**Powered prone stander for children**

**Who and why**
- Children who cannot stand unaided, at home, at school and in rehabilitation clinics. Each is ordered on prescription.
- The child stands leaning forward on supports at knees, hips and chest, and drives by hand.

**Child and loads**
- Height 75 to 130 cm, mass up to 30 kg; each knee 75 to 105 mm wide.
- Footrests and a resting seat: 300 N each.
- Chest support at its highest: 270 N horizontal pull.
- Play tray: 100 N at its front edge.

**Driving**
- Keeps up with an adult at 5 km/h.
- 25.2 V supply, 500 W drive.
- Climbs and holds on a 1:8 ramp and crosses 20 mm sills.
- 5 km of driving within 3 hours of use per charge.
- Stops and holds if power fails. A carer can release it and push; it must not drive while released.
- A stop control within the carer's reach.
- Braking and stability proved by the ISO 7176 tests.

**Size**
- In use, at most 600 mm wide and 1,200 mm long, with 40 mm of ground clearance at rest.
- At most 60 kg, for two people to lift.
- At most 700 mm high for a van, with supports lowered and loose parts off.

**Setting and care**
- A carer sets heights without tools; a therapist may use a key for the rest.
- Indoors and on dry paving. Drinks get spilt; body pads must wash.
- Charges from the clinics' 2 A chargers, which have a three-pin XLR plug.

**Supply**
- 60 a year, in the middle price range: families and insurers compare quotes, but fit and safety come first.
- The maker is a small sheet-metal and machining workshop. Moulds and casting tools cannot be paid back, and two fitters do all the assembly.

## Design

**1. What the child and the ramp ask for**

I budget 47 kg for the machine, so 77 kg rolls with the child: 755 N. A 1:8 ramp takes 94 N, and rolling about 15 N more. On 305 mm wheels that is 109 × 0.1525 / 2 = 8.3 N m per driven wheel.

The sill is harder. I estimate 230 N on each front wheel and 150 N on each rear one. Lifting a front wheel over a 20 mm edge takes 230 × 0.1525 × 0.495 = 17.4 N m.

The 270 N pull matters most to the column. With the chest plate's middle at 1,219 mm, it puts 270 × 0.985 = 266 N m on a hinge 234 mm up.

**2. Large driven wheels in front, casters behind**

The child leans forward, so the front carries more. With casters leading, a 200 mm wheel would meet the sill first and need a push of 0.75 of its load. The 305 mm wheel needs 0.57, and it drives itself over.

The track is 470 mm. The casters trail 754 mm behind the drive axle.

**3. Wheels that rise without leaning**

A single 160 mm swing arm would turn 11.5 degrees over its 31 mm of travel, and tilt the caster's swivel with it. Two parallel links, 45 mm apart, keep it upright. All eight links are the same piece.

The shock lies on the links' diagonal and closes 9 mm. At the wheel its 500 N preload gives 500 × 0.28 = 141 N. At full bump it gives (500 + 9 × 67) × 0.30 = 330 N, above the 230 N standing load.

**4. A gearmotor that can be pushed**

- **Ratio.** The motor gives 0.8 N m at 2,900 rpm. Two spur stages, 17:93 and 17:85, give 27.4:1. At 90% efficiency that is 20 N m rated and 39 N m peak, at 106 rpm. One stage on a 17-tooth pinion would need a 465-tooth gear, larger than the wheel even in module 1. A single-start worm would tend to lock itself, and the carer could not push.
- **Bearings.** The gear case is also the wheel's bearing housing. The wheel's mid-plane lies 9 mm outside the outer bearing's middle, so that bearing carries 230 × 43.5 / 34.5 = 290 N.
- **Brake.** A spring-applied 0.5 N m brake on each motor gives 0.5 × 27.4 / 0.1525 × 2 = 179 N at the floor, against 94 N on the ramp. That is 0.24 g before gear friction. I estimate forward tipping at 0.47 g in the tallest setting.
- **Release.** A hand lever lifts the brake, stays up in a detent and opens the coil's lead. The board senses this and will not drive.

**5. Height from four slides**

The chest plate's top goes from 800 to 1,270 mm. One slide would need 470 mm of travel plus some 85 mm of overlap; the column tube and its collar are 386 mm long. So the mast gives 239 mm, the hip slider 20 mm more, the trunk carrier 66 mm and the chest post 145 mm.

Tubes 25 mm square slide in 30 mm ones, and cam levers squeeze slit collars. Stop screws keep the tubes from pulling out.

- The mast has a 3 mm wall. At the column's top it sees 270 × 577 / 1,564 mm³ = 100 MPa.
- The column tube is worst at its upper bolt holes, at 310 mm: 270 × 909 / 1,698 mm³ = 145 MPa, without help from its solid core. S235 yields at 235 MPa.
- The mast's stop runs in a blind groove, so the section stays closed against twisting.

**6. A column that folds but cannot be pulled over**

The column leans forward onto solid stops and folds 60 degrees rearward. A lock pin alone, 22.5 mm from the hinge, would take 11.8 kN and press the 3 mm cheeks at 246 MPa, past yield. A hook 37.5 mm from the hinge takes 7.1 kN instead.

The hook is 7075 aluminium. Its 10 mm neck sees about 238 MPa, which would leave 6061 little margin; 7075-T6 yields at about 460 MPa. The pin stays as a second lock, so folding takes two actions.

**7. Supports that follow the child**

Knee, hip and chest plates have slots in which padded side wings slide. The knee wings close from 119 to 65 mm. Each belt is sewn round a steel bar in its wing, so the cloth covers carry no load and pull off for washing. The knee pads peel off. Their covers, and those of the armrests and the seat, are cloth as well: stapled leather could not come off for washing.

The tray rests on the mast's end, so its weight does not depend on a clamp. It lifts off once one lever is opened and the joystick's lead is unplugged.

Two clamping levers under each armrest set its height and depth by hand, where screws would need a key. They stand 45 mm apart; at 60 mm they would cover the screws that hold the pad.

**8. Power, leads and spills**

The 25.2 V, 7.8 Ah battery holds 197 Wh. Five kilometres take 15 N × 5,000 m = 21 Wh, or about 42 Wh at half efficiency. The relay and brake coils take 0.9 A × 25.2 V × 3 h = 68 Wh.

A stop button in the tray's right rim drops the main relay and both brakes. The joystick's lead hangs outside with an in-line plug and a spare turn for the raised mast. Each motor's lead loops to a plug on the tub, so the wheel can move. A gutter under the deck's slots drains past the tub.

**9. Making 60 a year**

- **Plates, tub, deck, tray rim:** laser-cut steel, bent where needed. Tabs and flanges replace pressings.
- **Tubes:** sawn, or bent for the rails and front bar; drilled and welded where needed. Closed ones are vented.
- **Gear cases, covers, motor housings:** milled from 6061, with the bearing seats bored.
- **Shafts and gears:** 42CrMo4, turned and keyed, with hobbed teeth; both pinions are hardened.
- **Joystick shells, heel cups, nose, brake caps:** PA12 printed from powder, as no mould pays.
- **Pads:** plywood, foam and cloth.
- **Bought:** wheels, shocks, motor kits, brakes, bearings, battery, drivers, joystick base, cam levers, clamping levers and belts.

**10. Order of assembly**

1. Weld the frame, caster carriers and column parts. Finish the caster bearing seats after welding, then paint.
2. Fit out the tub and bolt it on from below.
3. Build each gearmotor. Both gear shafts go into the case together, in mesh.
4. Bolt up each wheel corner on the bench and hang it on the chassis by two bolts.
5. Fit the drive wheels, pods, rails and heel cups.
6. Slide the knee carriage onto the column and the mast into it, both from below, then pin the column to its foot.
7. Add knee, hip and chest supports, tray, seat and leads.

For service, a corner comes off by the same two bolts; at the front, the motor's lead is unplugged first.

**11. Check against the brief**

The changes called for below are not yet in the model that follows, and all of them hold up its release.

| Target | Verdict |
|---|---|
| Child 75 to 130 cm | Missed below about 100 cm: the tray goes no lower than 839 mm. A smaller child needs a shorter column and mast: at 75 cm, with the soles 153 mm up, by (839 − 153) × 0.25 = 172 mm, which leaves the mast 239 − 172 = 67 mm of travel. The chest post and its sleeve must shrink too, but by less, so that the post clears the column's foot and still reaches its clamp; knee and seat heights at that size are to be checked |
| Knees 75 to 105 mm | Met: 65 to 119 mm |
| Footrests and seat, 300 N | To be tested |
| Chest pull 270 N | Tubes and hook hold; the clamps in the path are to be tested. From outside, this pull can tip the stander: 270 × 1.219 = 329 N m against about 755 × 0.456 = 344 N m with the casters trailing, but only 755 × 0.392 = 296 N m with them turned forward. An anti-tip wheel on the frame must touch down farther back than the trailing casters; its reach is to be worked out within the 1,200 mm length, and whether its arm fits between the casters and under the folded seat, 40 mm off the ground, is to be checked |
| Tray 100 N | To be tested |
| 5 km/h | Met: 6.1 km/h at rated speed |
| 25.2 V, 500 W | Met: two 250 W motors |
| 1:8 ramp | Met on torque and brake force; tyre grip to be tested |
| 20 mm sill | 17.4 of 20 N m, with 31 mm of travel; to be tested |
| 5 km in 3 hours | About 110 of 197 Wh; to be tested |
| Power failure, release, stop | Provided; to be tested |
| ISO 7176 | To be tested |
| Width 600 mm | Not assured: 599 mm as drawn with both casters turned outward, which leaves about 0.3 mm a side for tyres, welds and play. The forks' trail must be shortened. Otherwise 535 mm over the wheels, 550 mm with armrests fully out and turned |
| Length 1,200 mm | Met without the anti-tip wheel: 1,007 mm, or about 1,103 mm with the seat raised and folded |
| Clearance 40 mm | Met at rest: 52 mm under the screw heads, about 47 mm with the child on |
| 60 kg | 47 kg budgeted, but the pieces add up to about 51 kg; to be weighed |
| Folded height 700 mm | Met: about 540 mm with the hip and chest supports lowered, the knee carriage at its top stop and the tray off |
| Heights without tools | Missed in part: the trunk carrier needs a key. Met for mast, hips, chest post, knees, seat and armrests; the grip of the armrests' levers is to be tested. Hand levers must replace the carrier's two screws as well. These also guide the post's sleeve under the chest pull, and the hip wings' nuts can pass about 8 mm from the clamp, so a lever strong and flat enough is to be worked out, and its grip tested |
| Spills, washing | Gutter, and removable cloth covers on all body pads; to be tested |
| XLR charger | The three-pin XLR socket is there, wired for 2 A. The battery's seven lithium cells in series need a charger that ends at 29.4 V; whether the clinics' chargers do is to be asked of them |
| Middle price | Not costed: bought parts and shop hours at 60 a year are to be added up and set against competing quotes |

Three weak spots remain, and I accept only the seat's. Neither column nor mast has a damper, so the carer must hold them while lowering; each must get one, sized so that it sinks slowly when let go, and the room for the column's beside its hinge is to be checked. The seat must be folded before the column. Nothing senses obstacles, so an adult must watch; the board also holds a speed limit, to be set by stopping tests, which only the carer can raise, with a code on the keypad.

design.py (build123d, millimetres) builds the pieces and their assembly, and ends with product, the parts list, where each made piece names the folder of its shop programs. Its other words: bodies: what moves as one, the first standing still; joins: how the copies of a body hold; joints: a tree, each at 0 in the pose drawn; stops: copies that meet at the end of a range; loops: pins that close a linkage; couples: gears, screws, belts and cables; rolls: how it runs on the floor; springs: their two ends; cables: drawn only; order: each copy with the way it comes from, and how far; show: about six seconds of the product at work; along: threaded on before the wire is fixed; bends: pressed aside as the other moves; carries: the load of its use; yearly: how many are made in a year; spec: the ratings, loads, sizes and flows of such a product; drives: what moves each axis; tools: tool points with their payload. Part 1 of 4:

FILE: design.py
"""Powered prone stander for children. x points rearward, y to the child's right, z up; the drive axle lies at x = 0."""

import math
from collections import defaultdict
from functools import cache

from build123d import *


# Wheels
WHEEL_D, TYRE_W, WHEEL_Y = 305, 56, 235
AXLE_Z = WHEEL_D / 2
TREAD_BLOCKS, WHEEL_PCD = 48, 38
CASTER_D, CASTER_W, CASTER_HUB_W = 200, 32, 40
STEM_X, TRAIL = 722, 32
FORK_T, FORK_GAP, CROWN_T, CROWN_Z = 3, 46, 6, 211
HEAD_D, HEAD_Z, HEAD_H, HEAD_SPAN = 34, 214, 50, 43  # head tube; the span lies over both 6001 bearings

# Suspension: a parallelogram at each wheel, with the shock along its diagonal
MID_X, PIVOT_DX, PIVOT_Z = 345, 110, 214
LINK, LINK_PITCH, LINK_BAR, LINK_END = 160, 45, 20, 10
SHOCK, SHOCK_STROKE, SHOCK_Y, SHOCK_EYE_W = 160, 9, 130, 24
SHOCK_SEAT, ROD_SEAT = 40, 28  # spring seats, from each eye
COIL_D, COIL_WIRE, COIL_TURNS = 40, 6.5, 7
COIL_FITTED = SHOCK - SHOCK_SEAT - ROD_SEAT
PLATE_T, OUT_Y, LINK_GAP = 4, 179, 22.4
PIN_BORE, STEM_BORE = 8.2, 12.2  # round an M8 bolt and round the caster's stem
LINK_Y, IN_Y = OUT_Y - LINK_GAP / 2, OUT_Y - LINK_GAP
FORK_PLAY = 0.3  # a welded fork is this much wider than its sleeves, for its paint; the bolt draws it shut
WELDED_GAP = LINK_GAP + FORK_PLAY
CHEEK_Y = OUT_Y - WELDED_GAP
SHOCK_PIN = IN_Y - PLATE_T - SHOCK_Y + SHOCK_EYE_W / 2 + 0.4


def link_rise(shock):
    """The links' slope in degrees at a length of the shock."""
    return math.degrees(math.asin((LINK**2 + LINK_PITCH**2 - shock**2) / (2 * LINK * LINK_PITCH)))


RISE = link_rise(SHOCK)
REACH, LIFT = LINK * math.cos(math.radians(RISE)), LINK * math.sin(math.radians(RISE))
CARRIER_Z = PIVOT_Z + LIFT
FRONT_X, REAR_X = MID_X - PIVOT_DX - REACH, MID_X + PIVOT_DX + REACH
MOTOR_BOLTS = [(FRONT_X, CARRIER_Z - AXLE_Z), (FRONT_X, CARRIER_Z - LINK_PITCH - AXLE_Z), (74, -20)]  # from the axle
HEAD_DX = STEM_X - REAR_X - math.sqrt((HEAD_D / 2) ** 2 - (WELDED_GAP / 2) ** 2)

# Chassis
MEMBER_W, MEMBER_H, MEMBER_WALL, MEMBER_DX, MEMBER_Z = 50, 30, 3, 98, 125
DECK_Z, DECK_T, DECK_W = MEMBER_Z + MEMBER_H / 2, 3, 296
HALF_L, CHEEK_TOP = MEMBER_DX + MEMBER_W / 2, 227
POD_L, POD_T, POD_SCREWS = 186, 1.5, [(-60, 212), (60, 212)]
RAIL_D, RAIL_WALL, RAIL_R, RAIL_Z, RAIL_TOP = 20, 1.5, 40, 76, 150
RAIL_ENDS, RAIL_SCREWS, RAIL_BUSH, RAIL_BUSH_L = (-125, 125), (-45, 45), 10, 21
BAR_X, BAR_Z, BAR_R, BAR_LEG, BAR_SCREWS = 84, 104, 30, 97, (58, 82)
TUB_X, TUB_L, TUB_W, TUB_Z, TUB_T, TUB_CHINE = 115, 302, 200, 55, 2, 28
FLOOR_Z = TUB_Z + TUB_T
TUB_SCREWS = [(x, y) for x in (287, 403) for y in (-141, 141)]
NOSE_Z, NOSE_TOP, NOSE_WALL, NOSE_SCREWS = 118, 174, 2.5, [(135, 128), (200, 128)]
NOSE_SEAL, NOSE_SEAL_Z = (3, 194, 10), 127
NOSE_BACK = MID_X - HALF_L - 0.7 * NOSE_SEAL[0]  # the seal is squeezed by 30% against the front cross member
MOTOR_LEAD, STICK_LEAD = (205, 101), (200, -62)  # the socket in the tub's side (x, z), the gland in the nose (x, y)
LEAD_D, LEAD_LOOP, LEAD_LOOP_R = 6, (168, 22), 34  # the joystick's lead, and its spare turn on the nose
PLUG_TAIL, DRAINS, PANEL_HOLE = (35, 36), [(128, 45), (395, 0)], 22
FOOT_Y, CUP_X, CUP_W, CUP_H, CUP_SOLE, CUP_SEAT = 80, 400, 80, 88, 10, 4.5
CUP_SCREW_X, CUP_TRAVEL, CUP_ACROSS, CUP_TURN, SLIDE_NUT = 345, 30, (-20, 8), (-15, 15), 14
GUTTER_W, GUTTER_H, GUTTER_T = 26, 10, 1.5
ANKLE_STRAP_W, ANKLE_STRAP_Z, ANKLE_STRAP_X, CUP_LOOP_X = 25, 59, -70, -20

# Electrics
BATTERY, BATTERY_X, BATTERY_SCREW_DX, BATTERY_PAD = (60, 140, 72), 172, 44, 5
STRAP_H, STRAP_T = BATTERY[2] + 0.7 * BATTERY_PAD, 2  # the foam is squeezed by 30%
DRIVER, DRIVER_X, DRIVER_Z, DRIVER_PITCH = (90, 22, 42), 360, 107, 76
DRIVER_PLUG = 26  # the motor's socket, with its plug in it
BOARD, BOARD_X, BOARD_HOLES, BOARD_LIFT = (90, 110, 1.6), 328, (80, 100), 8
RELAY_AT, FUSE_DX, TAB_DX, CLIP_H = (250, 35), 10, -22, 6
BOARD_PLUGS = {"supply": (-37, -22), "stick": (-37, 26), "relay": (-37, 0), "left brake": (37, -24), "right brake": (37, 24), "left driver": (0, -47), "right driver": (0, 47)}
STOP_AT = (28, 855)  # in the tray's right rim, beside the joystick (x, z)
CHARGE_AT, SWITCH_AT, SWITCH_HOLE, FLANK_Y, FLANK_T = (6, 30), (-27, 42), 15, 36, 2.5  # in the joystick's right flank (x, z)

# Gearmotor: x lies rearward on the left unit, y up, z outboard from the gear case's inner face
CASE_Y, MOTOR_UP = OUT_Y + PLATE_T, 45
FAST_M, FAST_TEETH, SLOW_M, SLOW_TEETH, BACKLASH = 0.7, (17, 93), 1, (17, 85), 0.06
FAST_CD, SLOW_CD = FAST_M * sum(FAST_TEETH) / 2, SLOW_M * sum(SLOW_TEETH) / 2
RATIO = FAST_TEETH[1] / FAST_TEETH[0] * SLOW_TEETH[1] / SLOW_TEETH[0]
COUNTER_UP = (SLOW_CD**2 - FAST_CD**2 + MOTOR_UP**2) / (2 * MOTOR_UP)
COUNTER, MOTOR = (-math.sqrt(SLOW_CD**2 - COUNTER_UP**2), COUNTER_UP), (0, MOTOR_UP)
CASE_R, LOBE_R, CASE_WALL, CASE_H, GASKET_T = 60, 38.5, 12, 37.5, 0.5  # the gasket is picked to leave the shafts 0.1 of end play
COVER_Z, COVER_T, COVER_BOSS = CASE_H + GASKET_T, 6, 20
EAR_R, EAR_D, EAR_BLEND = 39.5, 10, 10  # two ears round the countershaft take cover screws
FAST_Z, FAST_W, SLOW_Z, SLOW_W = 13.5, 8, 24, 12
FAST_PINION, SLOW_PINION = (8, FAST_Z + FAST_W + 1), (SLOW_Z - 0.5, SLOW_Z + SLOW_W + 0.5)  # the fast pinion is the shoulder of bearing 6000
HUB_Z, HUB_L, HUB_FACE = COVER_Z + COVER_BOSS + 0.5, 18.5, 14.5
MOTOR_D, MOTOR_L, MOTOR_ROOM, RIB_R, RIB_D, WIRE_R = 104, 40, 30, 51, 11, 36
STATOR_D, STATOR_BORE, STACK, STACK_Z, ROTOR_BORE = 85, 63, 13, -21, 51
BRAKE_D, BRAKE_L, BRAKE_PCD, BRAKE_FLANGE, RELEASE_ANGLE, RELEASE_Z = 56, 30, 48, 3, 22, 25
RELEASE_SWING, CAM_D, CAM_W, CAM_T, GATE_W = 30, 30, 10, 8, 6
CAP_L, CAP_FLANGE = 37, 4
HUB_BORE = 9.5  # the rotor's hub is keyed and glued; its seat passes freely through bearing 6000
ROTOR_KEYS = [(3, 10, HUB_BORE, -13), (2, 8, 8, -MOTOR_L - BRAKE_FLANGE - 5)]  # DIN 6885: width, length, shaft, place
COUNTER_KEY, OUTPUT_KEYS = (4, 8, 12, FAST_Z + 4.5), [(6, 10, 20, SLOW_Z + 6.5), (5, 16, 15, HUB_Z + 9)]
KEY_DEPTH = {2: 1.2, 3: 1.8, 4: 2.5, 5: 3, 6: 3.5}
PRESS, SEAT_GRIP, JOURNAL_GRIP = 0.04, 0.015, 0.005  # interference of a gear, of a bearing's outer ring (N7) and of its inner ring (k5)
SEAT_PLAY = 0.015  # H7: case, cover and motor housing slip over the bearings that are pressed onto their shafts first
ROTOR_FLOAT = 0.3  # behind the rotor's rear bearing

# Column: 25 mm tubes slide in 30 mm sleeves, each ending in a slit collar with a cam lever
SLEEVE, SLIDER, WALL, SLIT, STOP_SLOT = 30, 25, 2, 4, 6
COLLAR_H, COLLAR_PLAY, CARRIAGE_COLLAR, COLLAR_STUD, CARRIAGE_STUD = 14, 0.3, 44, 22, 33
COLLAR_CORNER, COLLAR_RELIEF = 3.1, 5.2
COLLAR_BORE = (SLIDER + COLLAR_PLAY,) * 2
PAINT_PLAY = 0.2  # on each side of a painted fork
COLUMN_X, COLUMN_Z, COLUMN_TOP = 252, 256, 642
FOLD_X, FOLD_Z, FOLD, FOLD_STOP_R, HINGE_W = 263, 234, 60, 24, 36.4
FOOT_T, CHEEK_T, CHEEK_X, CHEEK_W, CHEEK_END = 6, 3, 254, 36, 547
CARRIAGE_BORE = (SLEEVE + 2 * CHEEK_T + 1, CHEEK_W + COLLAR_PLAY)  # room for eight coats of paint across the cheeks; along them, the slit opens
CHEEK_BOLTS, FITTED_D, FITTED_L, FITTED_HEAD = [(x, z) for x in (245, 259) for z in (270, 310)], 6, 35, 10  # shoulder screws ISO 7379
FOLD_LOCK, LOCK_HOLE, LOCK_PULL = (-21, 8), 8.3, 60  # the second lock, from the fold's axis
CORE, COLUMN_CORE_L, CARRIAGE_STOP_Z = SLEEVE - 2 * WALL - 0.2, 60, 535
LATCH_X, LATCH_Z, LATCH_W, LATCH_H, LATCH_SWING, HOOK_Z = 222, 272, 29, 64, 15, 226
HOOK_L, HOOK_PLAY, LATCH_HOLE = 7, 0.15, 8.1
HOOK_RAKE = HOOK_L / (2 * (LATCH_Z - HOOK_Z))  # square to the line from the latch's pivot, so that load can't open it
LATCH_SPRING_Z, LATCH_SPRING_D, LATCH_SPRING_L = 308, 9, 24
MAST_Z, MAST_TOP, MAST_STOP_Z, MAST_UP = 357, 838, 600, 200
MAST_WALL, MAST_GROOVE, GLIDE_T, GLIDE_H, TRAY_SLEEVE_WALL = 3, 2, 0.4, 15, 3
HIP_Z, HIP_L, TRAY_SLEEVE_Z = 681, 96, 797
POST_X, POST_Z, POST_TOP, POST_SLEEVE_Z, POST_SLEEVE_TOP = 291, 475, 950, 580, 840
BRIDGE_Z, BRIDGE_H, BRIDGE_T, BRIDGE_GAP, WEB = 734, 54, 4, SLEEVE + 0.06, (8.5, 12)
BRIDGE_BOLT_X, BRIDGE_BOLT_DZ, WELD_NUT = POST_X + SLEEVE / 2 + 3.2, 18, (9, 4)  # weld nut M5: across flats, height
TRUNK_DROP, CHEST_RANGE = 66, (-72, 73)  # with the mast, the chest plate's top goes from 800 to 1250; the tray stays at 839 or above
POST_STOP_Z = BRIDGE_Z + BRIDGE_BOLT_DZ + 3 + TRUNK_DROP + WELD_NUT[0] / 2
MAST_RANGE, HIP_RANGE = (COLUMN_TOP - HIP_Z, MAST_UP), (COLUMN_TOP - HIP_Z, TRAY_SLEEVE_Z - HIP_Z - HIP_L)

# Supports
SUPPORT_X, SUPPORT_T, SUPPORT_W, SUPPORT_H = 322, 3, 228, 100
HIP_MID, CHEST_MID, HIP_WING_Y, CHEST_WING_Y = 733, 926, 75, 60
WING_SLOT, WING_PITCH, WING_T = (33, 102), 62, 3
LUG_X, LUG_L, LUG_H, LUG_T, LUG_PITCH, SUPPORT_DEPTH = 314, 34, 24, 6, 12, 25
HIP_LUG_Z = BRIDGE_Z - (BRIDGE_H + LUG_H) / 2
TRUNK_WING, KNEE_WING = (122, 104, 12, 14, 14, 32, 26), (94, 114, 8, 14, 40, 48, 34)  # length, height, foam, upper and lower corner, start of the padding, the blade's offset
WEBBING_T, BELT_SLOT, BELT_BAR = 1.5, 3, 6  # each belt is sewn round a bar of its wing's blade
TRUNK_BELT, KNEE_BELT = (50, 18, 53, 45), (38, 37, 2, 5)  # width, the bar's middle, reach behind the wing, radius
TRUNK_BELT_ENDS, KNEE_BELT_ENDS, KNEE_BELT_UP = (154, 242), (105, 113), 4  # how far the inner and the outer half reach across
COVER_T_SOFT, PATCH_T, PAD_ROUND, FOAM_INSET = 1, 4, 0.7, 0.7  # a pad's edge radius by its foam; the foam's inset by that radius
TRUNK_PAD, KNEE_PAD = (74, 100, 20, 6, 20), (116, 116, 58, 6, 20)  # width, length, corner, board, foam
ARM_PAD, SEAT_PAD = (275, 68, 26, 9, 15), (160, 160, 45, 9, 25)
KNEE_Z, KNEE_Y, KNEE_BAR_X, KNEE_BAR_W, KNEE_BAR_H, KNEE_BAR_SLOT = 500, 80, 125, 204, 53, (46, 96)
CARRIAGE, CARRIAGE_WALL, CARRIAGE_Z, CARRIAGE_L = 40, 1.5, 455, 75
KNEE_BAR_T, KNEE_SCREW_DY, KNEE_END_T, KNEE_END_H, KNEE_ARM_L = 4, 6, 6, 36, 144
KNEE_SLEEVE_X, KNEE_PLATE_X, KNEE_STOP_X, KNEE_DEPTH = 153, 318, 195, (-8, 60)
KNEE_PIVOT_X, KNEE_SLEEVE_END, KNEE_CORE_L, KNEE_TURN = 307, 313, 24, 15
KNEE_PLATE, KNEE_PLATE_UP, KNEE_PAD_DOWN = (92, 100), 5, 18
KNEE_WING_Y, KNEE_WING_SLOT, KNEE_WING_UP, KNEE_NECK, KNEE_PATCH = 12, (9, 36), 16, 26, 40

# Tray, armrests and joystick
BEAM_L, BEAM_H, SIDE_T, RIM_T, RIM_Z, RIM_H = 364, 20, 4, 2, 838, 40
RIM_Y = BEAM_L / 2 + SIDE_T
RIM_FRONT, RIM_CORNER, RIM_END, TOP_T = -68, (-22, 135), 172, 6
TILT_X, TILT_Z, TILT_R, TILT = 158, 852, 74, (-8, 4)
STRUT_D, STRUT_WALL = 14, 2
TRAY_TABS, TAB_Z, TAB_REACH, TAB_T = [(RIM_FRONT + RIM_T, -59, 0), (RIM_FRONT + RIM_T, 59, 0), *[(x, s * RIM_Y, -90 * s) for x in (0, 56) for s in (-1, 1)]], 850, 16, 4
ARM_X, ARM_Y, ARM_Z, ARM_BRACKET_X, ARM_HOLE_Z, ARM_PITCH = 212, 207, 885, 237, 868, 15
ARM_ALONG, ARM_ACROSS, ARM_UP, ARM_TURN, ARM_FLANGE, TEE_NUT = 10, (-6, 14), 12, 8, 44, 6.5
STICK_X, STICK_Y, STICK_JOINT, STICK_TOP, STICK_PIVOT = 30, 125, 60, 75, 62  # heights above the tray
STICK_SCREWS, STICK_BOSSES, GIMBAL_SCREWS = [(-18, 0), (18, 0)], [(-70, 0), (31, 0)], [(0, -21), (0, 21)]

# Seat
SEAT_X, SEAT_Z, SEAT_LEAN, SEAT_FOLD, SEAT_LOCK = 496, 135, 12, 70, 77  # folded, the pad lies behind the casters' sweep
SEAT_POST, SEAT_STEM, SEAT_STOP, SEAT_RANGE = (-15, 229), (112, 337), 177, (-25, 50)
SEAT_PAD_DX, SEAT_SCREWS = 38, [(x, y) for x in (-10, 76) for y in (-35, 35)]

PITCH = {3: 0.5, 4: 0.7, 5: 0.8, 6: 1, 8: 1.25, 12: 1.5}  # M12 is the cable gland's fine thread
CLEAR = {3: 3.4, 4: 4.5, 5: 5.5, 6: 6.6, 8: 9}
BEARINGS = {"608": (8, 22, 7), "6000": (10, 26, 8), "6001": (12, 28, 8), "6003": (17, 35, 10), "6903": (17, 30, 7)}
X, Y, Z = Vector(1, 0, 0), Vector(0, 1, 0), Vector(0, 0, 1)
STANDING = (Align.CENTER, Align.CENTER, Align.MIN)
CUT = Mode.SUBTRACT


# ---------------------------------------------------------------- sketch and feature helpers
def polar(r, angle, about=(0, 0)):
    return about[0] + r * math.cos(math.radians(angle)), about[1] + r * math.sin(math.radians(angle))


def swung(point, angle):
    """A point of the side view, turned rearward about the origin."""
    return polar(math.hypot(*point), math.degrees(math.atan2(point[1], point[0])) - angle)


def polygon(points, mode=Mode.ADD):
    """Adds a polygon to the sketch; a corner (x, y, r) is rounded."""
    corners = [Vector(p[0], p[1]) for p in points]
    if sum(a.cross(b).Z for a, b in zip(corners, corners[1:] + corners[:1])) < 0:
        return polygon(points[::-1], mode)
    face = Face(Wire.make_polygon(corners))
    for p in points:
        if len(p) > 2 and p[2]:
            face = face.fillet_2d(p[2], [face.vertices().sort_by_distance((p[0], p[1], 0))[0]])
    add(face, mode=mode)


def folded(points, t, r):
    """Adds the section of a bent sheet: one face runs through the points, and the metal lies to its left. A corner (x, y, r) has a radius of its own."""
    line, bends = [Vector(*p[:2]) for p in points], [p[2] if len(p) > 2 else r for p in points]
    ways = [(b - a).normalized() for a, b in zip(line, line[1:])]
    near, far = [], []
    for p, r, a, b in zip(line, bends, ways[:1] + ways, ways + ways[-1:]):
        q, turn = p + Z.cross(a + b) * (t / (1 + a.dot(b))), a.cross(b).Z
        radii = (0, 0) if abs(turn) < 1e-9 else (r + t, r) if turn > 0 else (r, r + t)
        near.append((p.X, p.Y, radii[0]))
        far.append((q.X, q.Y, radii[1]))
    polygon(near + far[::-1])


def circles(d, points, mode=CUT):
    with Locations(*points):
        Circle(d / 2, mode=mode)


def slot(a, b, width, mode=CUT):
    with Locations(((a[0] + b[0]) / 2, (a[1] + b[1]) / 2)):
        SlotCenterToCenter(math.dist(a, b), width, rotation=math.degrees(math.atan2(b[1] - a[1], b[0] - a[0])), mode=mode)


def arc_slot(about, r, start, end, width):
    ends = [Vector(*polar(r, a, about)) for a in (start, (start + end) / 2, end)]
    SlotArc(Edge.make_three_point_arc(*ends), width, mode=CUT)


def belt(a, ra, b, rb):
    """Adds two circles and what lies between their common tangents."""
    way = math.degrees(math.atan2(b[1] - a[1], b[0] - a[0]))
    spread = math.degrees(math.acos((ra - rb) / math.dist(a, b)))
    p = [Vector(*q) for q in (polar(ra, way + spread, a), polar(ra, way + 180, a), polar(ra, way - spread, a), polar(rb, way - spread, b), polar(rb, way, b), polar(rb, way + spread, b))]
    add(Face(Wire([Edge.make_three_point_arc(*p[:3]), Edge.make_line(p[2], p[3]), Edge.make_three_point_arc(*p[3:]), Edge.make_line(p[5], p[0])])))


def side_view(y=0):
    """Sketch plane (x, z) at y; it extrudes toward -y."""
    return Plane.XZ.offset(-y)


def bore(d, points, way, depth, mode=CUT):
    add([Solid.make_cylinder(d / 2, depth, Plane(Vector(p), z_dir=way)) for p in points], mode=mode)


def tapped(d, points, way, depth):
    """Blind metric threads, each with its core hole two pitches deeper."""
    bore(d, points, way, depth)
    bore(d - PITCH[d], points, way, depth + 2 * PITCH[d])


def countersink(d, points, way):
    """Seats for ISO 10642 heads."""
    add([Solid.make_cone(1.12 * d, d / 2, 0.62 * d, Plane(Vector(p), z_dir=way)) for p in points], mode=CUT)


def at_height(z, points):
    return [(x, y, z) for x, y in points]


def lathe(points, mode=Mode.ADD):
    """Revolves a half section (r, z) about Z."""
    with BuildSketch(Plane.XZ) as half:
        polygon(points)
    revolve(half.sketch, Axis.Z, mode=mode)


def stepped(start, steps, hole=0, edge=0.3):
    """Revolves steps (diameter, end) from z = start, with a lead-in at both ends."""
    points, z = [], start
    for d, end in steps:
        points += [(d / 2, z), (d / 2, end)]
        z = end
    first, last, r = points[0][0], points[-1][0], hole / 2
    inside = [(r + edge, z), (r, z - edge), (r, start + edge), (r + edge, start)] if hole else [(0, z), (0, start)]
    lathe([(first - edge, start), (first, start + edge), *points[1:-1], (last, z - edge), (last - edge, z), *inside])


def box_tube(w, h, wall, start, end):
    with BuildSketch(Plane.XY.offset(start)) as section:
        RectangleRounded(w, h, 1.5 * wall)
        RectangleRounded(w - 2 * wall, h - 2 * wall, 0.5 * wall, mode=CUT)
    extrude(section.sketch, end - start)


def stop_ends(screw, travel):
    """The centres of a stop slot's ends, in which the sleeve's M5 screw allows this travel."""
    spare = (STOP_SLOT - 5) / 2
    return screw - travel[1] + spare, screw - travel[0] - spare


def stop_slot(face, screw, travel, depth=WALL + 1):
    """A slot along z in one wall of an inner tube."""
    with BuildSketch(Plane(face * (SLIDER / 2), x_dir=Z, z_dir=face)) as cut:
        slot(*[(end, 0) for end in stop_ends(screw, travel)], STOP_SLOT, Mode.ADD)
    extrude(cut.sketch, -depth, mode=CUT)


def seat(bearing):
    return BEARINGS[bearing][1] - SEAT_GRIP


def slip_seat(bearing):
    return BEARINGS[bearing][1] + SEAT_PLAY


def journal(bearing):
    return BEARINGS[bearing][0] + JOURNAL_GRIP


def key_seat(width, length, shaft, z):
    with BuildSketch(Plane((shaft / 2 - KEY_DEPTH[width], 0, z), x_dir=Z, z_dir=X)) as pocket:
        SlotOverall(length, width)
    extrude(pocket.sketch, width, mode=CUT)


def keyway_top(width, shaft):
    return shaft / 2 - KEY_DEPTH[width] + width + 0.2


def keyway(width, shaft):
    Box(keyway_top(width, shaft), width, 200, align=(Align.MIN, Align.CENTER, Align.CENTER), mode=CUT)


def cut_teeth(module, teeth, start, end):
    """Cuts involute tooth gaps of 20 degrees into a blank; a tooth stands on +x."""
    pitch, angle = module * teeth / 2, math.radians(20)
    base, root, tip = pitch * math.cos(angle), pitch - 1.25 * module, pitch + 1.25 * module

    def flank(r, side):
        roll = math.acos(min(base / r, 1))
        half = (math.pi * module / 2 + BACKLASH) / (2 * pitch) + math.tan(roll) - roll - (math.tan(angle) - angle)
        return Vector(*polar(r, side * math.degrees(half)), start)

    low = max(base, root)
    edges = [Edge.make_three_point_arc(flank(low, s), flank(pitch, s), flank(tip, s)) for s in (1, -1)]
    edges += [Edge.make_line(flank(r, 1), flank(r, -1)) for r in (root, tip)]
    edges += [Edge.make_line(flank(root, s), flank(low, s)) for s in (1, -1) if low > root]
    gap = Solid.extrude(Face(Wire(edges)), Z * (end - start))
    add([gap.rotate(Axis.Z, (k + 0.5) * 360 / teeth) for k in range(teeth)], mode=CUT)


def tip_d(module, teeth):
    return module * (teeth + 2)


# ---------------------------------------------------------------- chassis
CHASSIS_PIVOTS = [(x, z) for x in (-PIVOT_DX, PIVOT_DX) for z in (PIVOT_Z, PIVOT_Z - LINK_PITCH)]
PIVOT_HOLE = 8.4
CHEEK_WINDOW = [(-85, 155, 10), (85, 155, 10), (85, 198, 10), (-85, 198, 10)]
SEAT_STOPS = [swung((-SLEEVE / 2 - 4, 25), SEAT_LEAN), swung((SLEEVE / 2 + 4, 25), SEAT_LEAN + SEAT_FOLD)]
FOLD_STOP = (FOLD_X, FOLD_Z - FOLD_STOP_R)


def make_cross_member():
    with BuildPart() as member:
        box_tube(MEMBER_W, MEMBER_H, MEMBER_WALL, -OUT_Y, OUT_Y)
        bore(5, [(0, -MEMBER_H / 2, 125)], Y, MEMBER_WALL)  # vent
    return member.part


def make_outer_cheek():
    low = MEMBER_Z - MEMBER_H / 2 - 6
    legs = [p for x in RAIL_SCREWS for p in ((x - 14, low, 4), (x - 14, RAIL_Z - 10, 6), (x + 14, RAIL_Z - 10, 6), (x + 14, low, 4))]
    with BuildPart() as cheek:
        with BuildSketch(side_view(PLATE_T / 2)):
            polygon([(-HALF_L - 6, low, 6), *legs, (HALF_L + 6, low, 6), (HALF_L + 6, DECK_Z + 6, 10), (HALF_L, DECK_Z + 16, 10), (HALF_L, CHEEK_TOP, 12), (-HALF_L, CHEEK_TOP, 12), (-HALF_L, DECK_Z + 16, 10), (-HALF_L - 6, DECK_Z + 6, 10)])
            polygon(CHEEK_WINDOW, CUT)
            circles(PIVOT_HOLE, CHASSIS_PIVOTS)
            circles(CLEAR[6], [(x, RAIL_Z) for x in RAIL_SCREWS])
        extrude(amount=PLATE_T)
    return cheek.part


def make_inner_cheek():
    with BuildPart() as cheek:
        with BuildSketch(side_view(PLATE_T / 2)):
            polygon([(-HALF_L, DECK_Z), (HALF_L, DECK_Z), (HALF_L, CHEEK_TOP, 12), (-HALF_L, CHEEK_TOP, 12)])
            polygon(CHEEK_WINDOW, CUT)
            circles(PIVOT_HOLE, CHASSIS_PIVOTS)
            circles(4, POD_SCREWS)
        extrude(amount=PLATE_T)
    return cheek.part


def make_deck():
    front, half, notch = -HALF_L + 8, DECK_W / 2, -HALF_L + MEMBER_W - 2
    with BuildPart() as deck:
        with BuildSketch():
            polygon([(front, -half, 5), (-front, -half, 5), (-front, half, 5), (front, half, 5), (front, 21, 3), (notch, 21, 3), (notch, -21, 3), (front, -21, 3)])
            circles(CLEAR[5], [(x - MID_X, y) for x, y in TUB_SCREWS])
            with Locations(*[(CUP_SCREW_X - MID_X, s * (FOOT_Y + sum(CUP_ACROSS) / 2)) for s in (-1, 1)]):
                Rectangle(8.3, CUP_ACROSS[1] - CUP_ACROSS[0] + SLIDE_NUT, mode=CUT)
        extrude(amount=DECK_T)
    return deck.part


def make_gutter():
    """Welded under the deck's slots: it leads what is spilt out past both sides of the tub, and keeps the slide nuts."""
    half = GUTTER_W / 2
    with BuildPart() as gutter:
        with BuildSketch(side_view(DECK_W / 2)):
            folded([(-half, 0), (-half, -GUTTER_H), (half, -GUTTER_H), (half, 0)], GUTTER_T, GUTTER_T)
        extrude(amount=DECK_W)
    return gutter.part


def make_foot_plate():
    """The column stands on its top edge, and the latch hooks under its lip. Origin: the fold's axis."""
    top, base = COLUMN_Z - FOLD_Z, DECK_Z - FOLD_Z
    front, lip, hook = MID_X - HALF_L + 3 - FOLD_X, LATCH_X - FOLD_X, HOOK_Z + HOOK_PLAY - FOLD_Z
    with BuildPart() as plate:
        with BuildSketch(side_view(FOOT_T / 2)):
            polygon([(front, base), (front + MEMBER_W - 6, base), (14, -40, 30), (14, 0), (0, top), (-28, top, 2), (lip, hook + 17, 3), (lip, hook), (lip + 11, hook + 11 * HOOK_RAKE, 2), (lip + 11, hook - 22, 8), (front, hook - 40, 8)])
            circles(2 * (top - 0.3), [(0, 0)], Mode.ADD)
            circles(12, [(0, 0)])
            circles(8, [(0, -FOLD_STOP_R)])
            circles(LOCK_HOLE, [FOLD_LOCK])
        extrude(amount=FOOT_T)
    return plate.part


def make_seat_bracket():
    back, low = MID_X + HALF_L - SEAT_X, MEMBER_Z - 12 - SEAT_Z
    with BuildPart() as bracket:
        with BuildSketch(side_view(CHEEK_T / 2)):
            polygon([(back, low), (-10, low - 6, 20), (42, low - 6, 12), (30, SEAT_LOCK + 12, 12), (-16, SEAT_LOCK + 12, 14), (back, low + 24)])
            circles(12, [(0, 0)])
            circles(8, SEAT_STOPS)
            circles(LOCK_HOLE, [swung((0, SEAT_LOCK), SEAT_LEAN)])
        extrude(amount=CHEEK_T)
    return bracket.part


def make_side_pod():
    inner, top = CHEEK_Y - PLATE_T - POD_T, CHEEK_TOP + 2 + POD_T
    with BuildPart() as pod:
        with BuildSketch(Plane.YZ):
            folded([(211, 122), (203, 210), (188, top), (inner, top), (inner, 202)], POD_T, POD_T)
        extrude(amount=POD_L / 2, both=True)
        bore(CLEAR[4], [(x, inner, z) for x, z in POD_SCREWS], Y, POD_T)
    return pod.part


def bent_tube(corners, radius):
    with BuildLine() as path:
        FilletPolyline(*corners, radius=radius)
    with BuildSketch(Plane(Vector(corners[0]), z_dir=Vector(corners[1]) - Vector(corners[0]))) as ring:
        Circle(RAIL_D / 2)
        Circle(RAIL_D / 2 - RAIL_WALL, mode=CUT)
    sweep(ring.sketch, path.wire())


def make_side_rail():
    (front, rear), up = RAIL_ENDS, RAIL_TOP - RAIL_Z
    with BuildPart() as rail:
        bent_tube([(front, 0, up), (front, 0, 0), (rear, 0, 0), (rear, 0, up)], RAIL_R)
        bore(RAIL_BUSH, [(x, -RAIL_D, 0) for x in RAIL_SCREWS], Y, 2 * RAIL_D)
    return rail.part


def make_front_bar():
    half = (TUB_W + RAIL_D) / 2
    with BuildPart() as bar:
        bent_tube([(BAR_LEG, -half, 0), (0, -half, 0), (0, half, 0), (BAR_LEG, half, 0)], BAR_R)
        bore(RAIL_BUSH, [(x, -half - RAIL_D, 0) for x in BAR_SCREWS], Y, 2 * (half + RAIL_D))
    return bar.part


STANDOFFS = [(BOARD_X + i * BOARD_HOLES[0] / 2, j * BOARD_HOLES[1] / 2) for i in (-1, 1) for j in (-1, 1)]
DRIVER_SCREWS = [(DRIVER_X + i * DRIVER_PITCH / 2, DRIVER_Z) for i in (-1, 1)]


def make_tub():
    """Holds the battery and the electrics; notched round the front cross member and the gutter."""
    half, wing = TUB_W / 2, TUB_SCREWS[1][1] + 7
    notch = (MID_X - HALF_L - 1, MID_X - HALF_L + MEMBER_W + 2)
    right = [(half - TUB_CHINE, TUB_Z), (half, TUB_Z + TUB_CHINE), (half, DECK_Z - TUB_T), (wing, DECK_Z - TUB_T)]
    with BuildPart() as tub:
        with BuildSketch(Plane.YZ.offset(TUB_X)):
            folded([(-y, z) for y, z in right[::-1]] + right, TUB_T, TUB_T)
        extrude(amount=TUB_L)
        with BuildSketch(side_view()):
            low = MEMBER_Z - MEMBER_H / 2 - 1
            polygon([(TUB_X, DECK_Z - 4), (notch[0], DECK_Z - 4), (notch[0], low, 2), (notch[1], low, 2), (notch[1], DECK_Z + 1), (TUB_X, DECK_Z + 1)])
            with Locations((CUP_SCREW_X, DECK_Z)):
                RectangleRounded(GUTTER_W + 1, 2 * GUTTER_H + 1, 2)
            circles(CLEAR[5], NOSE_SCREWS, Mode.ADD)
            circles(CLEAR[6], [(BAR_X + x, BAR_Z) for x in BAR_SCREWS], Mode.ADD)
            circles(CLEAR[4], DRIVER_SCREWS, Mode.ADD)
            circles(PANEL_HOLE, [MOTOR_LEAD], Mode.ADD)
        extrude(amount=wing, both=True, mode=CUT)
        bore(CLEAR[5], at_height(DECK_Z, TUB_SCREWS), -Z, TUB_T)
        bore(CLEAR[5], [(BATTERY_X + i * BATTERY_SCREW_DX, 0, TUB_Z) for i in (-1, 1)], Z, TUB_T)
        bore(CLEAR[4], [(RELAY_AT[0] + TAB_DX, RELAY_AT[1], TUB_Z)], Z, TUB_T)
        bore(4, at_height(TUB_Z, DRAINS), Z, TUB_T)
        bore(CLEAR[3], at_height(TUB_Z, STANDOFFS), Z, TUB_T)
    return tub.part


def make_tub_front():
    half, chine, top = TUB_W / 2 - TUB_T, TUB_CHINE - TUB_T * (2 - math.sqrt(2)), DECK_Z - 4
    right = [(half - chine, FLOOR_Z, 2), (half, FLOOR_Z + chine, 2), (half, top)]
    with BuildPart() as end:
        with BuildSketch(Plane.YZ):
            polygon(right + [(-p[0], *p[1:]) for p in right[::-1]])
        extrude(amount=TUB_T)
    return end.part


def make_tub_back():
    return make_tub_front()


def make_nose_cover():
    half, front = TUB_W / 2 + 0.2, TUB_X - 0.3
    with BuildPart() as nose:
        for grow, mode in ((NOSE_WALL, Mode.ADD), (0, CUT)):
            with BuildPart(mode=mode) as block:
                with Locations((front - grow, 0, NOSE_Z - (not grow))):
                    Box(NOSE_BACK - front + grow - NOSE_WALL * (not grow), 2 * (half + grow), NOSE_TOP - NOSE_Z - (NOSE_WALL - 1) * (not grow), align=(Align.MIN, Align.CENTER, Align.MIN))
                chamfer(block.edges().group_by(Axis.Z)[-1].sort_by(Axis.X)[:3], 18 + 0.6 * grow)
        with BuildSketch(Plane.YZ.offset(NOSE_BACK)):  # the leads and the tub's walls pass here
            right = [(NOSE_SEAL[1] / 2, NOSE_SEAL_Z - 1), (NOSE_SEAL[1] / 2, DECK_Z - 3), (half, DECK_Z - 3), (half, NOSE_Z)]
            polygon(right + [(-y, z) for y, z in right[::-1]])
        extrude(amount=-NOSE_WALL, mode=CUT)
        bore(CLEAR[5], [(x, -half - 5, z) for x, z in NOSE_SCREWS], Y, 2 * half + 10)
        bore(12.2, [(*STICK_LEAD, NOSE_TOP)], -Z, NOSE_WALL)  # for an M12 cable gland
    return nose.part


def make_battery_strap():
    half, top, tip = BATTERY[0] / 2 + 0.5, STRAP_H, BATTERY_SCREW_DX + 8
    with BuildPart() as strap:
        with BuildSketch(side_view(20)):
            folded([(-tip, 0), (-half, 0), (-half, top), (half, top), (half, 0), (tip, 0)], STRAP_T, STRAP_T)
        extrude(amount=40)
        bore(CLEAR[5], [(i * BATTERY_SCREW_DX, 0, 0) for i in (-1, 1)], Z, STRAP_T)
        bore(CLEAR[4], [(FUSE_DX + TAB_DX, 0, top)], Z, STRAP_T)
    return strap.part


def make_battery_pad():
    with BuildPart() as pad:
        with BuildSketch():
            RectangleRounded(BATTERY[0] - 10, 40, 4)
            circles(10, [(FUSE_DX + TAB_DX, 0)])
        extrude(amount=BATTERY_PAD)
    return pad.part


def make_control_board():
    with BuildPart() as board:
        with BuildSketch():
            Rectangle(*BOARD[:2])
            with GridLocations(*BOARD_HOLES, 2, 2):
                Circle(1.6, mode=CUT)
        extrude(amount=BOARD[2])
    return board.part


def make_heel_cup():
    """Origin: the centre of the heel's curve, on the deck."""
    r = CUP_W / 2
    with BuildPart() as cup:
        with BuildSketch():
            slot((-72, 0), (0, 0), CUP_W, Mode.ADD)
        extrude(amount=CUP_H)
        with BuildSketch(Plane.XY.offset(CUP_SOLE)):
            slot((-100, 0), (0, 0), CUP_W - 7, Mode.ADD)
        extrude(amount=CUP_H, mode=CUT)
        with BuildSketch(side_view()):
            polygon([(-130, CUP_SOLE), (-66, CUP_SOLE, 10), (-45, CUP_H - 10, 16), (10, CUP_H + 1), (-130, CUP_H + 1)])
        extrude(amount=r + 1, both=True, mode=CUT)
        with BuildSketch(Plane.YZ.offset(CUP_LOOP_X)):  # two loops for the strap, which passes round the heel
            for side in (-1, 1):
                with Locations((side * (r + 1), ANKLE_STRAP_Z)):
                    RectangleRounded(6, ANKLE_STRAP_W + 9, 2)
                    Rectangle(2, ANKLE_STRAP_W + 0.5, mode=CUT)
        extrude(amount=5, both=True)
        for width, z in ((CLEAR[6], 0), (19.5, CUP_SEAT)):
            with BuildSketch(Plane.XY.offset(z)):
                slot((CUP_SCREW_X - CUP_X + 0.3, 0), (CUP_SCREW_X - CUP_X + CUP_TRAVEL - 0.3, 0), width, Mode.ADD)
            extrude(amount=CUP_SOLE, mode=CUT)
    return cup.part


# ---------------------------------------------------------------- suspension and casters
def make_link():
    with BuildPart() as link:
        with Locations((LINK / 2, 0, 0)):
            Box(LINK + 2 * LINK_END, LINK_BAR, LINK_BAR)
        bore(14, [(0, -LINK_BAR, 0), (LINK, -LINK_BAR, 0)], Y, 2 * LINK_BAR)  # H7, for the bushes
    return link.part


def spacer(d, hole, length):
    with BuildPart() as ring:
        stepped(0, [(d, length)], hole)
    return ring.part


def make_rail_bush():
    """Welded through the tube, so that the screw can't crush it."""
    return spacer(RAIL_BUSH - 0.1, CLEAR[6], RAIL_BUSH_L)


def make_pivot_sleeve():
    return spacer(11.94, PIN_BORE, LINK_GAP)


def make_shock_pin():
    with BuildPart() as pin:
        stepped(0, [(18, SHOCK_PIN - SHOCK_EYE_W - 0.6 - FORK_PLAY), (11.9, SHOCK_PIN)], PIN_BORE)
    return pin.part


def make_motor_plate():
    """Origin: the drive axle."""
    (x, top), _, (foot, low) = MOTOR_BOLTS
    with BuildPart() as plate:
        with BuildSketch(side_view(PLATE_T / 2)):
            polygon([(foot - 14, low - 16, 8), (x + 13, low - 16, 8), (x + 13, top + 13, 10), (foot - 14, top + 13, 10)])
            circles(PIVOT_HOLE, MOTOR_BOLTS)
        extrude(amount=PLATE_T)
    return plate.part


def make_caster_plate():
    """Origin: the upper pivot. The lower edge keeps clear of the tyre as the caster swings round."""
    low = -LINK_PITCH - 12
    with BuildPart() as plate:
        with BuildSketch(side_view(PLATE_T / 2)):
            polygon([(-13, low, 8), (4, low, 12), (58, -16, 15), (HEAD_DX, -16), (HEAD_DX, 9), (13, 13, 20), (-13, 13, 8)])
            polygon([(17, -35, 3), (54, -7, 3), (54, 1, 3), (17, 1, 3)], CUT)
            circles(PIVOT_HOLE, [(0, 0), (0, -LINK_PITCH)])
        extrude(amount=PLATE_T)
    return plate.part


def make_caster_bridge():
    with BuildPart() as bridge:
        with BuildSketch():
            Rectangle(62, WELDED_GAP)
        extrude(amount=PLATE_T)
    return bridge.part


def make_shock_ear():
    """Holds the rear shock's pin in double shear. Origin: between the pivots, on the caster plate."""
    half, reach = LINK_PITCH / 2, SHOCK_PIN + FORK_PLAY + 3
    with BuildPart() as ear:
        with BuildSketch(Plane.XY.offset(-half - 11)):
            folded([(-12, -reach), (22, -reach), (22, 0)], 3, 3)
        extrude(amount=LINK_PITCH + 22)
        with BuildSketch(side_view()):
            polygon([(-12, -half - 11, 6), (9, -half - 11, 4), (14, -half), (23, -half), (23, half), (14, half), (9, half + 11, 4), (-12, half + 11, 6)])
            circles(PIVOT_HOLE, [(0, -half), (0, half)])
        extrude(amount=50, mode=Mode.INTERSECT)
    return ear.part


def make_head_tube():
    r = seat("6001") / 2
    with BuildPart() as head:
        stepped(0, [(HEAD_D, HEAD_H)], 24)
        lathe([(0, 0), (r + 0.4, 0), (r, 0.4), (r, 8), (0, 8)], CUT)
        lathe([(0, HEAD_SPAN - 8), (r, HEAD_SPAN - 8), (r, HEAD_H - 0.4), (r + 0.4, HEAD_H), (0, HEAD_H)], CUT)
    return head.part


CROWN = (-20, 26)


def make_fork_leg():
    """Origin: the stem's axis, at the axle's height."""
    top = CROWN_Z - CASTER_D / 2
    with BuildPart() as leg:
        with BuildSketch(side_view(FORK_T / 2)):
            polygon([(CROWN[0], top, 1), (CROWN[0], top - 22, 20), (TRAIL - 7, -13, 10), (TRAIL + 15, -9, 10), (CROWN[1], top - 12, 10), (CROWN[1], top, 1)])
            circles(PIN_BORE, [(TRAIL, 0)])
            slot((6, 76), (10, 62), 11)
            slot((17, 44), (21, 31), 8)
        extrude(amount=FORK_T)
    return leg.part


def make_fork_crown():
    with BuildPart() as crown:
        with BuildSketch():
            with Locations((sum(CROWN) / 2, 0)):
                Rectangle(CROWN[1] - CROWN[0], FORK_GAP)
            Circle(STEM_BORE / 2, mode=CUT)
        extrude(amount=CROWN_T)
    return crown.part


STEM_L = CROWN_T + HEAD_Z - CROWN_Z + HEAD_SPAN - 0.5


def make_caster_stem():
    with BuildPart() as stem:
        stepped(-4, [(20, 0), (11.97, STEM_L)], edge=0.5)
        tapped(6, [(0, 0, STEM_L)], -Z, 13)
    return stem.part


def make_stem_collar():
    return spacer(16, STEM_BORE, HEAD_Z - CROWN_Z)


def make_stem_spacer():
    return spacer(16, STEM_BORE, HEAD_SPAN - 16)


def make_axle_collar():
    return spacer(12, PIN_BORE, (FORK_GAP - CASTER_HUB_W) / 2)


def make_axle_spacer():
    return spacer(12, PIN_BORE, CASTER_HUB_W - 14)


# ---------------------------------------------------------------- gearmotor
COVER_EARS = [polar(EAR_R, a, COUNTER) for a in (90, 180)]
COVER_SCREWS = [polar(53, a) for a in (62, 2, -58, -118, -172)] + COVER_EARS
COVER_DOWELS = [polar(53, a) for a in (32, -145)]
MOTOR_SCREWS, CAP_SCREWS = [polar(RIB_R, a) for a in (60, 120, 240, 300)], [polar(RIB_R, a) for a in (0, 180)]
MOTOR_DOWELS, BRAKE_SCREWS = [polar(47.5, a) for a in (30, 150)], [polar(BRAKE_PCD / 2, a) for a in (90, 210, 330)]


def on_motor(points):
    return [(x, y + MOTOR_UP) for x, y in points]


def case_outline():
    belt((0, 0), CASE_R, COUNTER, LOBE_R)
    circles(EAR_D, COVER_EARS, Mode.ADD)
    fillet([v for ear in COVER_EARS for v in vertices().sort_by_distance((*ear, 0))[:2]], EAR_BLEND)


def gear_room(mode):
    circles(tip_d(SLOW_M, SLOW_TEETH[1]) + 4, [(0, 0)], mode)
    circles(tip_d(FAST_M, FAST_TEETH[1]) + 2.5, [COUNTER], mode)
    circles(22, [MOTOR], mode)


def motor_outline(centre):
    circles(MOTOR_D, [centre], Mode.ADD)
    circles(RIB_D, [polar(RIB_R, a, centre) for a in range(0, 360, 60)], Mode.ADD)


def swept(start, end, width, reach):
    """Adds the room of an arm of this width that swings about the origin."""
    first, last = polar(width / 2, start - 90), polar(width / 2, end + 90)
    polygon([first, polar(reach, start, first), polar(reach, end, last), last])


def mirrored(part):
    with BuildPart() as other:
        add(part)
        mirror(about=Plane.YZ, mode=Mode.REPLACE)
    return other.part


@cache
def make_gear_case_left():
    (x, top), _, (foot, low) = MOTOR_BOLTS
    with BuildPart() as case:
        with BuildSketch() as plate:
            case_outline()
            circles(2 * RIB_R + RIB_D, [MOTOR], Mode.ADD)
            polygon([(0, low - 14), (foot + 15, low - 14, 12), (x + 13, top + 13, 12), (0, top + 13)])
            fillet([plate.vertices().sort_by_distance((*p, 0))[0] for p in ((-48, 73), (22, top + 13), (49, low - 14))], 8)
            circles(PIVOT_HOLE, MOTOR_BOLTS)
        extrude(amount=CASE_WALL)
        with BuildSketch(Plane.XY.offset(CASE_WALL)):
            case_outline()
            gear_room(CUT)
        extrude(amount=CASE_H - CASE_WALL)
        for centre, bearing in (((0, 0), "6903"), (COUNTER, "608")):
            _, outside, width = BEARINGS[bearing]
            bore(slip_seat(bearing), [(*centre, CASE_WALL)], -Z, width)
            bore(outside - 5, [(*centre, CASE_WALL)], -Z, width + 1)
        bore(seat("6000"), [(*MOTOR, 0)], Z, 8)
        bore(20, [(*MOTOR, 0)], Z, CASE_WALL)
        tapped(4, at_height(CASE_H, COVER_SCREWS), -Z, 11)
        tapped(4, at_height(0, on_motor(MOTOR_SCREWS)), Z, 8)
        bore(4, at_height(CASE_H, COVER_DOWELS), -Z, 7)
        bore(4, at_height(0, on_motor(MOTOR_DOWELS)), Z, 7)
    return case.part


def make_gear_case_right():
    return mirrored(make_gear_case_left())


def make_gasket():
    with BuildPart() as gasket:
        with BuildSketch():
            case_outline()
            gear_room(CUT)
            circles(CLEAR[4], COVER_SCREWS + COVER_DOWELS)
        extrude(amount=GASKET_T / 2, both=True)
    return gasket.part


@cache
def make_gear_cover_left():
    with BuildPart() as cover:
        with BuildSketch():
            case_outline()
            circles(CLEAR[4], COVER_SCREWS)
            circles(4.05, COVER_DOWELS)
        extrude(amount=COVER_T)
        bore(46, [(0, 0, 0)], Z, COVER_BOSS, Mode.ADD)
        bore(30, [(*COUNTER, 0)], Z, 11, Mode.ADD)
        bore(slip_seat("6003"), [(0, 0, 0)], Z, 10)
        bore(30, [(0, 0, 0)], Z, COVER_BOSS)  # shaft seal
        bore(slip_seat("608"), [(*COUNTER, 0)], Z, 7)
        bore(17, [(*COUNTER, 0)], Z, 8)
    return cover.part


def make_gear_cover_right():
    return mirrored(make_gear_cover_left())


def make_motor_housing():
    """Origin: the face on the gear case; it reaches toward -z."""
    with BuildPart() as housing:
        with BuildSketch() as outline:
            motor_outline((0, 0))
            fillet(outline.vertices().filter_by(lambda v: abs(math.hypot(v.X, v.Y) - MOTOR_D / 2) < 0.01), 5.5)
            circles(CLEAR[4], MOTOR_SCREWS)
        extrude(amount=-MOTOR_L)
        bore(STATOR_D + 0.05, [(0, 0, 0)], -Z, -STACK_Z)
        bore(STATOR_D - 3, [(0, 0, 0)], -Z, MOTOR_ROOM)
        bore(slip_seat("608"), [(0, 0, 0)], -Z, MOTOR_ROOM + 7 + ROTOR_FLOAT)
        bore(17, [(0, 0, 0)], -Z, MOTOR_L)
        bore(8, [(0, -WIRE_R, -MOTOR_L)], Z, MOTOR_L - MOTOR_ROOM)
        bore(4.05, at_height(0, MOTOR_DOWELS), -Z, 7)
        tapped(4, at_height(-MOTOR_L, CAP_SCREWS), Z, 9)
        tapped(3, at_height(-MOTOR_L, BRAKE_SCREWS), Z, 6)
    return housing.part


@cache
def make_brake_cap_left():
    """Origin: the face on the motor housing; it reaches toward -z."""
    rim = RIB_R + RIB_D / 2
    with BuildPart() as cap:
        lathe([(rim, 0), (rim, -CAP_FLANGE - 1, 2), (37, -21, 10), (33.5, -CAP_L, 4), (0, -CAP_L), (0, 2.5 - CAP_L), (31.2, 2.5 - CAP_L, 2), (34.6, -19.5, 8), (44, -11), (44, 0)])
        bore(CLEAR[4], at_height(0, CAP_SCREWS), -Z, CAP_FLANGE)
        bore(9, at_height(-CAP_FLANGE, CAP_SCREWS), -Z, CAP_L)
        bore(8, at_height(0, MOTOR_SCREWS), -Z, CAP_L)
        bore(8, [(0, -WIRE_R, 0)], -Z, CAP_L)
        with BuildSketch(Plane.XY.offset(-RELEASE_Z)):  # the release lever's gate
            swept(RELEASE_ANGLE, RELEASE_ANGLE + RELEASE_SWING, GATE_W, RIB_R - 3)
        extrude(amount=GATE_W / 2, both=True, mode=CUT)
    return cap.part


def make_brake_cap_right():
    return mirrored(make_brake_cap_left())


def make_rotor_shaft():
    with BuildPart() as shaft:
        stepped(-MOTOR_L - 16, [(journal("608"), -MOTOR_ROOM), (HUB_BORE - 0.03, 0), (journal("6000"), FAST_PINION[0]), (tip_d(FAST_M, FAST_TEETH[0]), FAST_PINION[1])])
        cut_teeth(FAST_M, FAST_TEETH[0], *FAST_PINION)
        for key in ROTOR_KEYS:
            key_seat(*key)
    return shaft.part


def make_rotor_hub():
    with BuildPart() as hub:
        stepped(STACK_Z - 2, [(ROTOR_BORE - 0.04, STACK_Z + STACK + 2), (ROTOR_BORE + 3, STACK_Z + STACK + 4), (15, 0)], HUB_BORE)
        keyway(3, HUB_BORE)
    return hub.part


def make_countershaft():
    with BuildPart() as shaft:
        stepped(CASE_WALL - 7, [(journal("608"), CASE_WALL), (12 + PRESS, SLOW_PINION[0]), (tip_d(SLOW_M, SLOW_TEETH[0]), SLOW_PINION[1]), (12, COVER_Z), (journal("608"), COVER_Z + 7)])
        cut_teeth(SLOW_M, SLOW_TEETH[0], *SLOW_PINION)
        key_seat(*COUNTER_KEY)
    return shaft.part

def make_first_gear():
    with BuildPart() as gear:
        stepped(FAST_Z, [(tip_d(FAST_M, FAST_TEETH[1]), FAST_Z + FAST_W), (22, SLOW_Z - 0.5)], 12)
        cut_teeth(FAST_M, FAST_TEETH[1], FAST_Z, FAST_Z + FAST_W)
        keyway(4, 12)
    return gear.part


def make_output_gear():
    with BuildPart() as gear:
        stepped(SLOW_Z, [(tip_d(SLOW_M, SLOW_TEETH[1]), SLOW_Z + SLOW_W)], 20)
        cut_teeth(SLOW_M, SLOW_TEETH[1], SLOW_Z, SLOW_Z + SLOW_W)
        keyway(6, 20)
    return gear.part


def make_output_shaft():
    end = HUB_Z + HUB_L - 0.5
    with BuildPart() as shaft:
        stepped(CASE_WALL - 7, [(journal("6903"), CASE_WALL), (21, CASE_WALL + 2), (25, SLOW_Z), (20 + PRESS, COVER_Z), (journal("6003"), HUB_Z), (14.98, end)], edge=0.5)
        tapped(6, [(0, 0, end)], -Z, 13)
        for key in OUTPUT_KEYS:
            key_seat(*key)
    return shaft.part


WHEEL_SCREWS = [polar(WHEEL_PCD / 2, a) for a in range(0, 360, 90)]


def make_wheel_hub():
    with BuildPart() as hub:
        stepped(0, [(28, HUB_FACE - 8), (52, HUB_FACE), (23.9, HUB_L)], 15, 0.5)
        keyway(5, 15)
        bore(6, at_height(HUB_FACE, WHEEL_SCREWS), -Z, 8)
    return hub.part


# ---------------------------------------------------------------- column
def make_column_tube():
    with BuildPart() as tube:
        box_tube(SLEEVE, SLEEVE, WALL, COLUMN_Z, COLUMN_TOP - COLLAR_H)
        bore(FITTED_D, [(x - COLUMN_X, -SLEEVE, z) for x, z in CHEEK_BOLTS], Y, 2 * SLEEVE)
        bore(CLEAR[5], [(0, 0, MAST_STOP_Z)], Y, SLEEVE)
    return tube.part


def core(length):
    """A block that fills the end of a sleeve, so that screws clamp on solid metal."""
    with BuildSketch(side_view(CORE / 2)) as outline:
        with Locations((0, length / 2)):
            RectangleRounded(CORE, length, 1)
    block = extrude(outline.sketch, CORE, mode=Mode.PRIVATE).solid()
    add(block.chamfer(0.6, None, [edge for face in block.faces().filter_by(Axis.Y) for edge in face.edges()]))


def make_column_core():
    with BuildPart() as block:
        core(COLUMN_CORE_L)
        bore(FITTED_D, [(x - COLUMN_X, -SLEEVE, z - COLUMN_Z) for x, z in CHEEK_BOLTS], Y, 2 * SLEEVE)
    return block.part


def make_carriage_stop():
    with BuildPart() as stop:
        Box(8, 12, 10, align=(Align.MIN, Align.CENTER, Align.MIN))
    return stop.part


def make_column_cheek():
    """Origin: the fold's axis."""
    front, rear, end = CHEEK_X - CHEEK_W / 2 - FOLD_X, CHEEK_X + CHEEK_W / 2 - FOLD_X, CHEEK_END - FOLD_Z
    latch = (LATCH_X - FOLD_X, LATCH_Z - FOLD_Z)
    with BuildPart() as cheek:
        with BuildSketch(side_view(CHEEK_T / 2)):
            polygon([(-14, -35, 8), (22, -35, 14), (34, -10, 12), (rear, 45, 30), (rear, end, 4), (front, end, 4), (front, latch[1] + 18, 5), (latch[0] - 10, latch[1] + 8, 8), (latch[0] - 10, latch[1] - 13, 8), (FOLD_LOCK[0] - 11, FOLD_LOCK[1] + 8, 8), (FOLD_LOCK[0] - 9, FOLD_LOCK[1] - 8, 15)])
            circles(12, [(0, 0)])
            circles(8, [latch])
            circles(LOCK_HOLE, [FOLD_LOCK])
            circles(FITTED_D, [(x - FOLD_X, z - FOLD_Z) for x, z in CHEEK_BOLTS])
            arc_slot((0, 0), FOLD_STOP_R, -91, -90 + FOLD - math.degrees(0.26 / FOLD_STOP_R), 8.6)
        extrude(amount=CHEEK_T)
    return cheek.part


def make_hinge_pin():
    with BuildPart() as pin:
        stepped(-4, [(20, 0), (11.94, HINGE_W)], edge=0.5)
        tapped(6, [(0, 0, HINGE_W)], -Z, 13)
    return pin.part


def make_latch():
    """Origin: its pivot. The tip meets the column when the hook is free; the heel does while the column is folded."""
    hook, swing, heel = HOOK_Z - LATCH_Z, math.radians(LATCH_SWING), COLUMN_X - SLEEVE / 2 - LATCH_X - 0.7
    tip = (COLUMN_X - SLEEVE / 2 - LATCH_X - LATCH_H * math.sin(swing)) / math.cos(swing)
    with BuildPart() as latch:
        with BuildSketch(side_view(LATCH_W / 2)):
            polygon([(-16, hook - 12, 5), (-2, hook - 12, 2), (HOOK_L, hook - 3), (HOOK_L, hook + HOOK_L * HOOK_RAKE), (-6, hook - 6 * HOOK_RAKE, 4.2), (-6, hook + 9, 4.2), (0, hook + 9),
                     (0, -21, 8), (heel, -13, 1), (heel, -8, 2), (9, 8, 10), (tip, LATCH_H, 1), (tip - 16, LATCH_H, 4), (-16, -8, 40)])
            circles(LATCH_HOLE, [(0, 0)])
        extrude(amount=LATCH_W)
        bore(LATCH_SPRING_D + 1.5, [(COLUMN_X - SLEEVE / 2 - LATCH_SPRING_L - LATCH_X, 0, LATCH_SPRING_Z - LATCH_Z)], X, LATCH_SPRING_L)
    return latch.part


def make_latch_spring():
    with BuildPart() as spring:
        Cylinder(LATCH_SPRING_D / 2, LATCH_SPRING_L, align=STANDING)
        bore(LATCH_SPRING_D - 2, [(0, 0, 0)], Z, LATCH_SPRING_L)
    return spring.part


def collar(size, inside, stud, relief=None):
    """A slit collar, with its ears toward +x. It is welded to its sleeve along the back only, so both halves can close."""
    half, ear, tip = size / 2, SLEEVE / 2, stud + COLLAR_H / 2
    upper = [(tip, ear, 3), *[(half, ear, 3.5), (half, half, 3)] * (size > SLEEVE), (-half, half, 3)]
    with BuildPart() as clamp:
        with BuildSketch():
            polygon(upper + [(x, -y, r) for x, y, r in upper[::-1]])
            RectangleRounded(*inside, COLLAR_CORNER, mode=CUT)
            if relief:
                with GridLocations(inside[0] - 3, inside[1] - 3, 2, 2):
                    Circle(relief / 2, mode=CUT)  # for the cheeks' square corners
            Rectangle(tip, SLIT, align=(Align.MIN, Align.CENTER), mode=CUT)
        extrude(amount=COLLAR_H)
        bore(CLEAR[6], [(stud, -ear, COLLAR_H / 2)], Y, 2 * ear)
    return clamp.part


def make_clamp_collar():
    return collar(SLEEVE, COLLAR_BORE, COLLAR_STUD)


def make_carriage_collar():
    return collar(CARRIAGE_COLLAR, CARRIAGE_BORE, CARRIAGE_STUD, COLLAR_RELIEF)


def make_mast():
    """Its stop runs in a blind groove, so that the tube stays closed and stiff against twisting."""
    with BuildPart() as mast:
        box_tube(SLIDER, SLIDER, MAST_WALL, MAST_Z, MAST_TOP)
        stop_slot(Y, MAST_STOP_Z, MAST_RANGE, MAST_GROOVE)
    return mast.part


def make_hip_sleeve():
    with BuildPart() as sleeve:
        box_tube(SLEEVE, SLEEVE, WALL, COLLAR_H, HIP_L - COLLAR_H)
    return sleeve.part


def make_hip_bridge():
    """One jaw of the clamp in which the post sleeve slides; it springs by 0.3 to suit the tube."""
    bolt, half = BRIDGE_BOLT_X - COLUMN_X, BRIDGE_H / 2
    with BuildPart() as bridge:
        with BuildSketch(side_view(BRIDGE_T / 2)):
            polygon([(0, -16, 6), (17, -half, 10), (bolt + 8, -half, 3), (bolt + 8, half, 3), (17, half, 10), (0, 16, 6)])
            circles(CLEAR[6], [(bolt, -BRIDGE_BOLT_DZ), (bolt, BRIDGE_BOLT_DZ)])
        extrude(amount=BRIDGE_T)
    return bridge.part
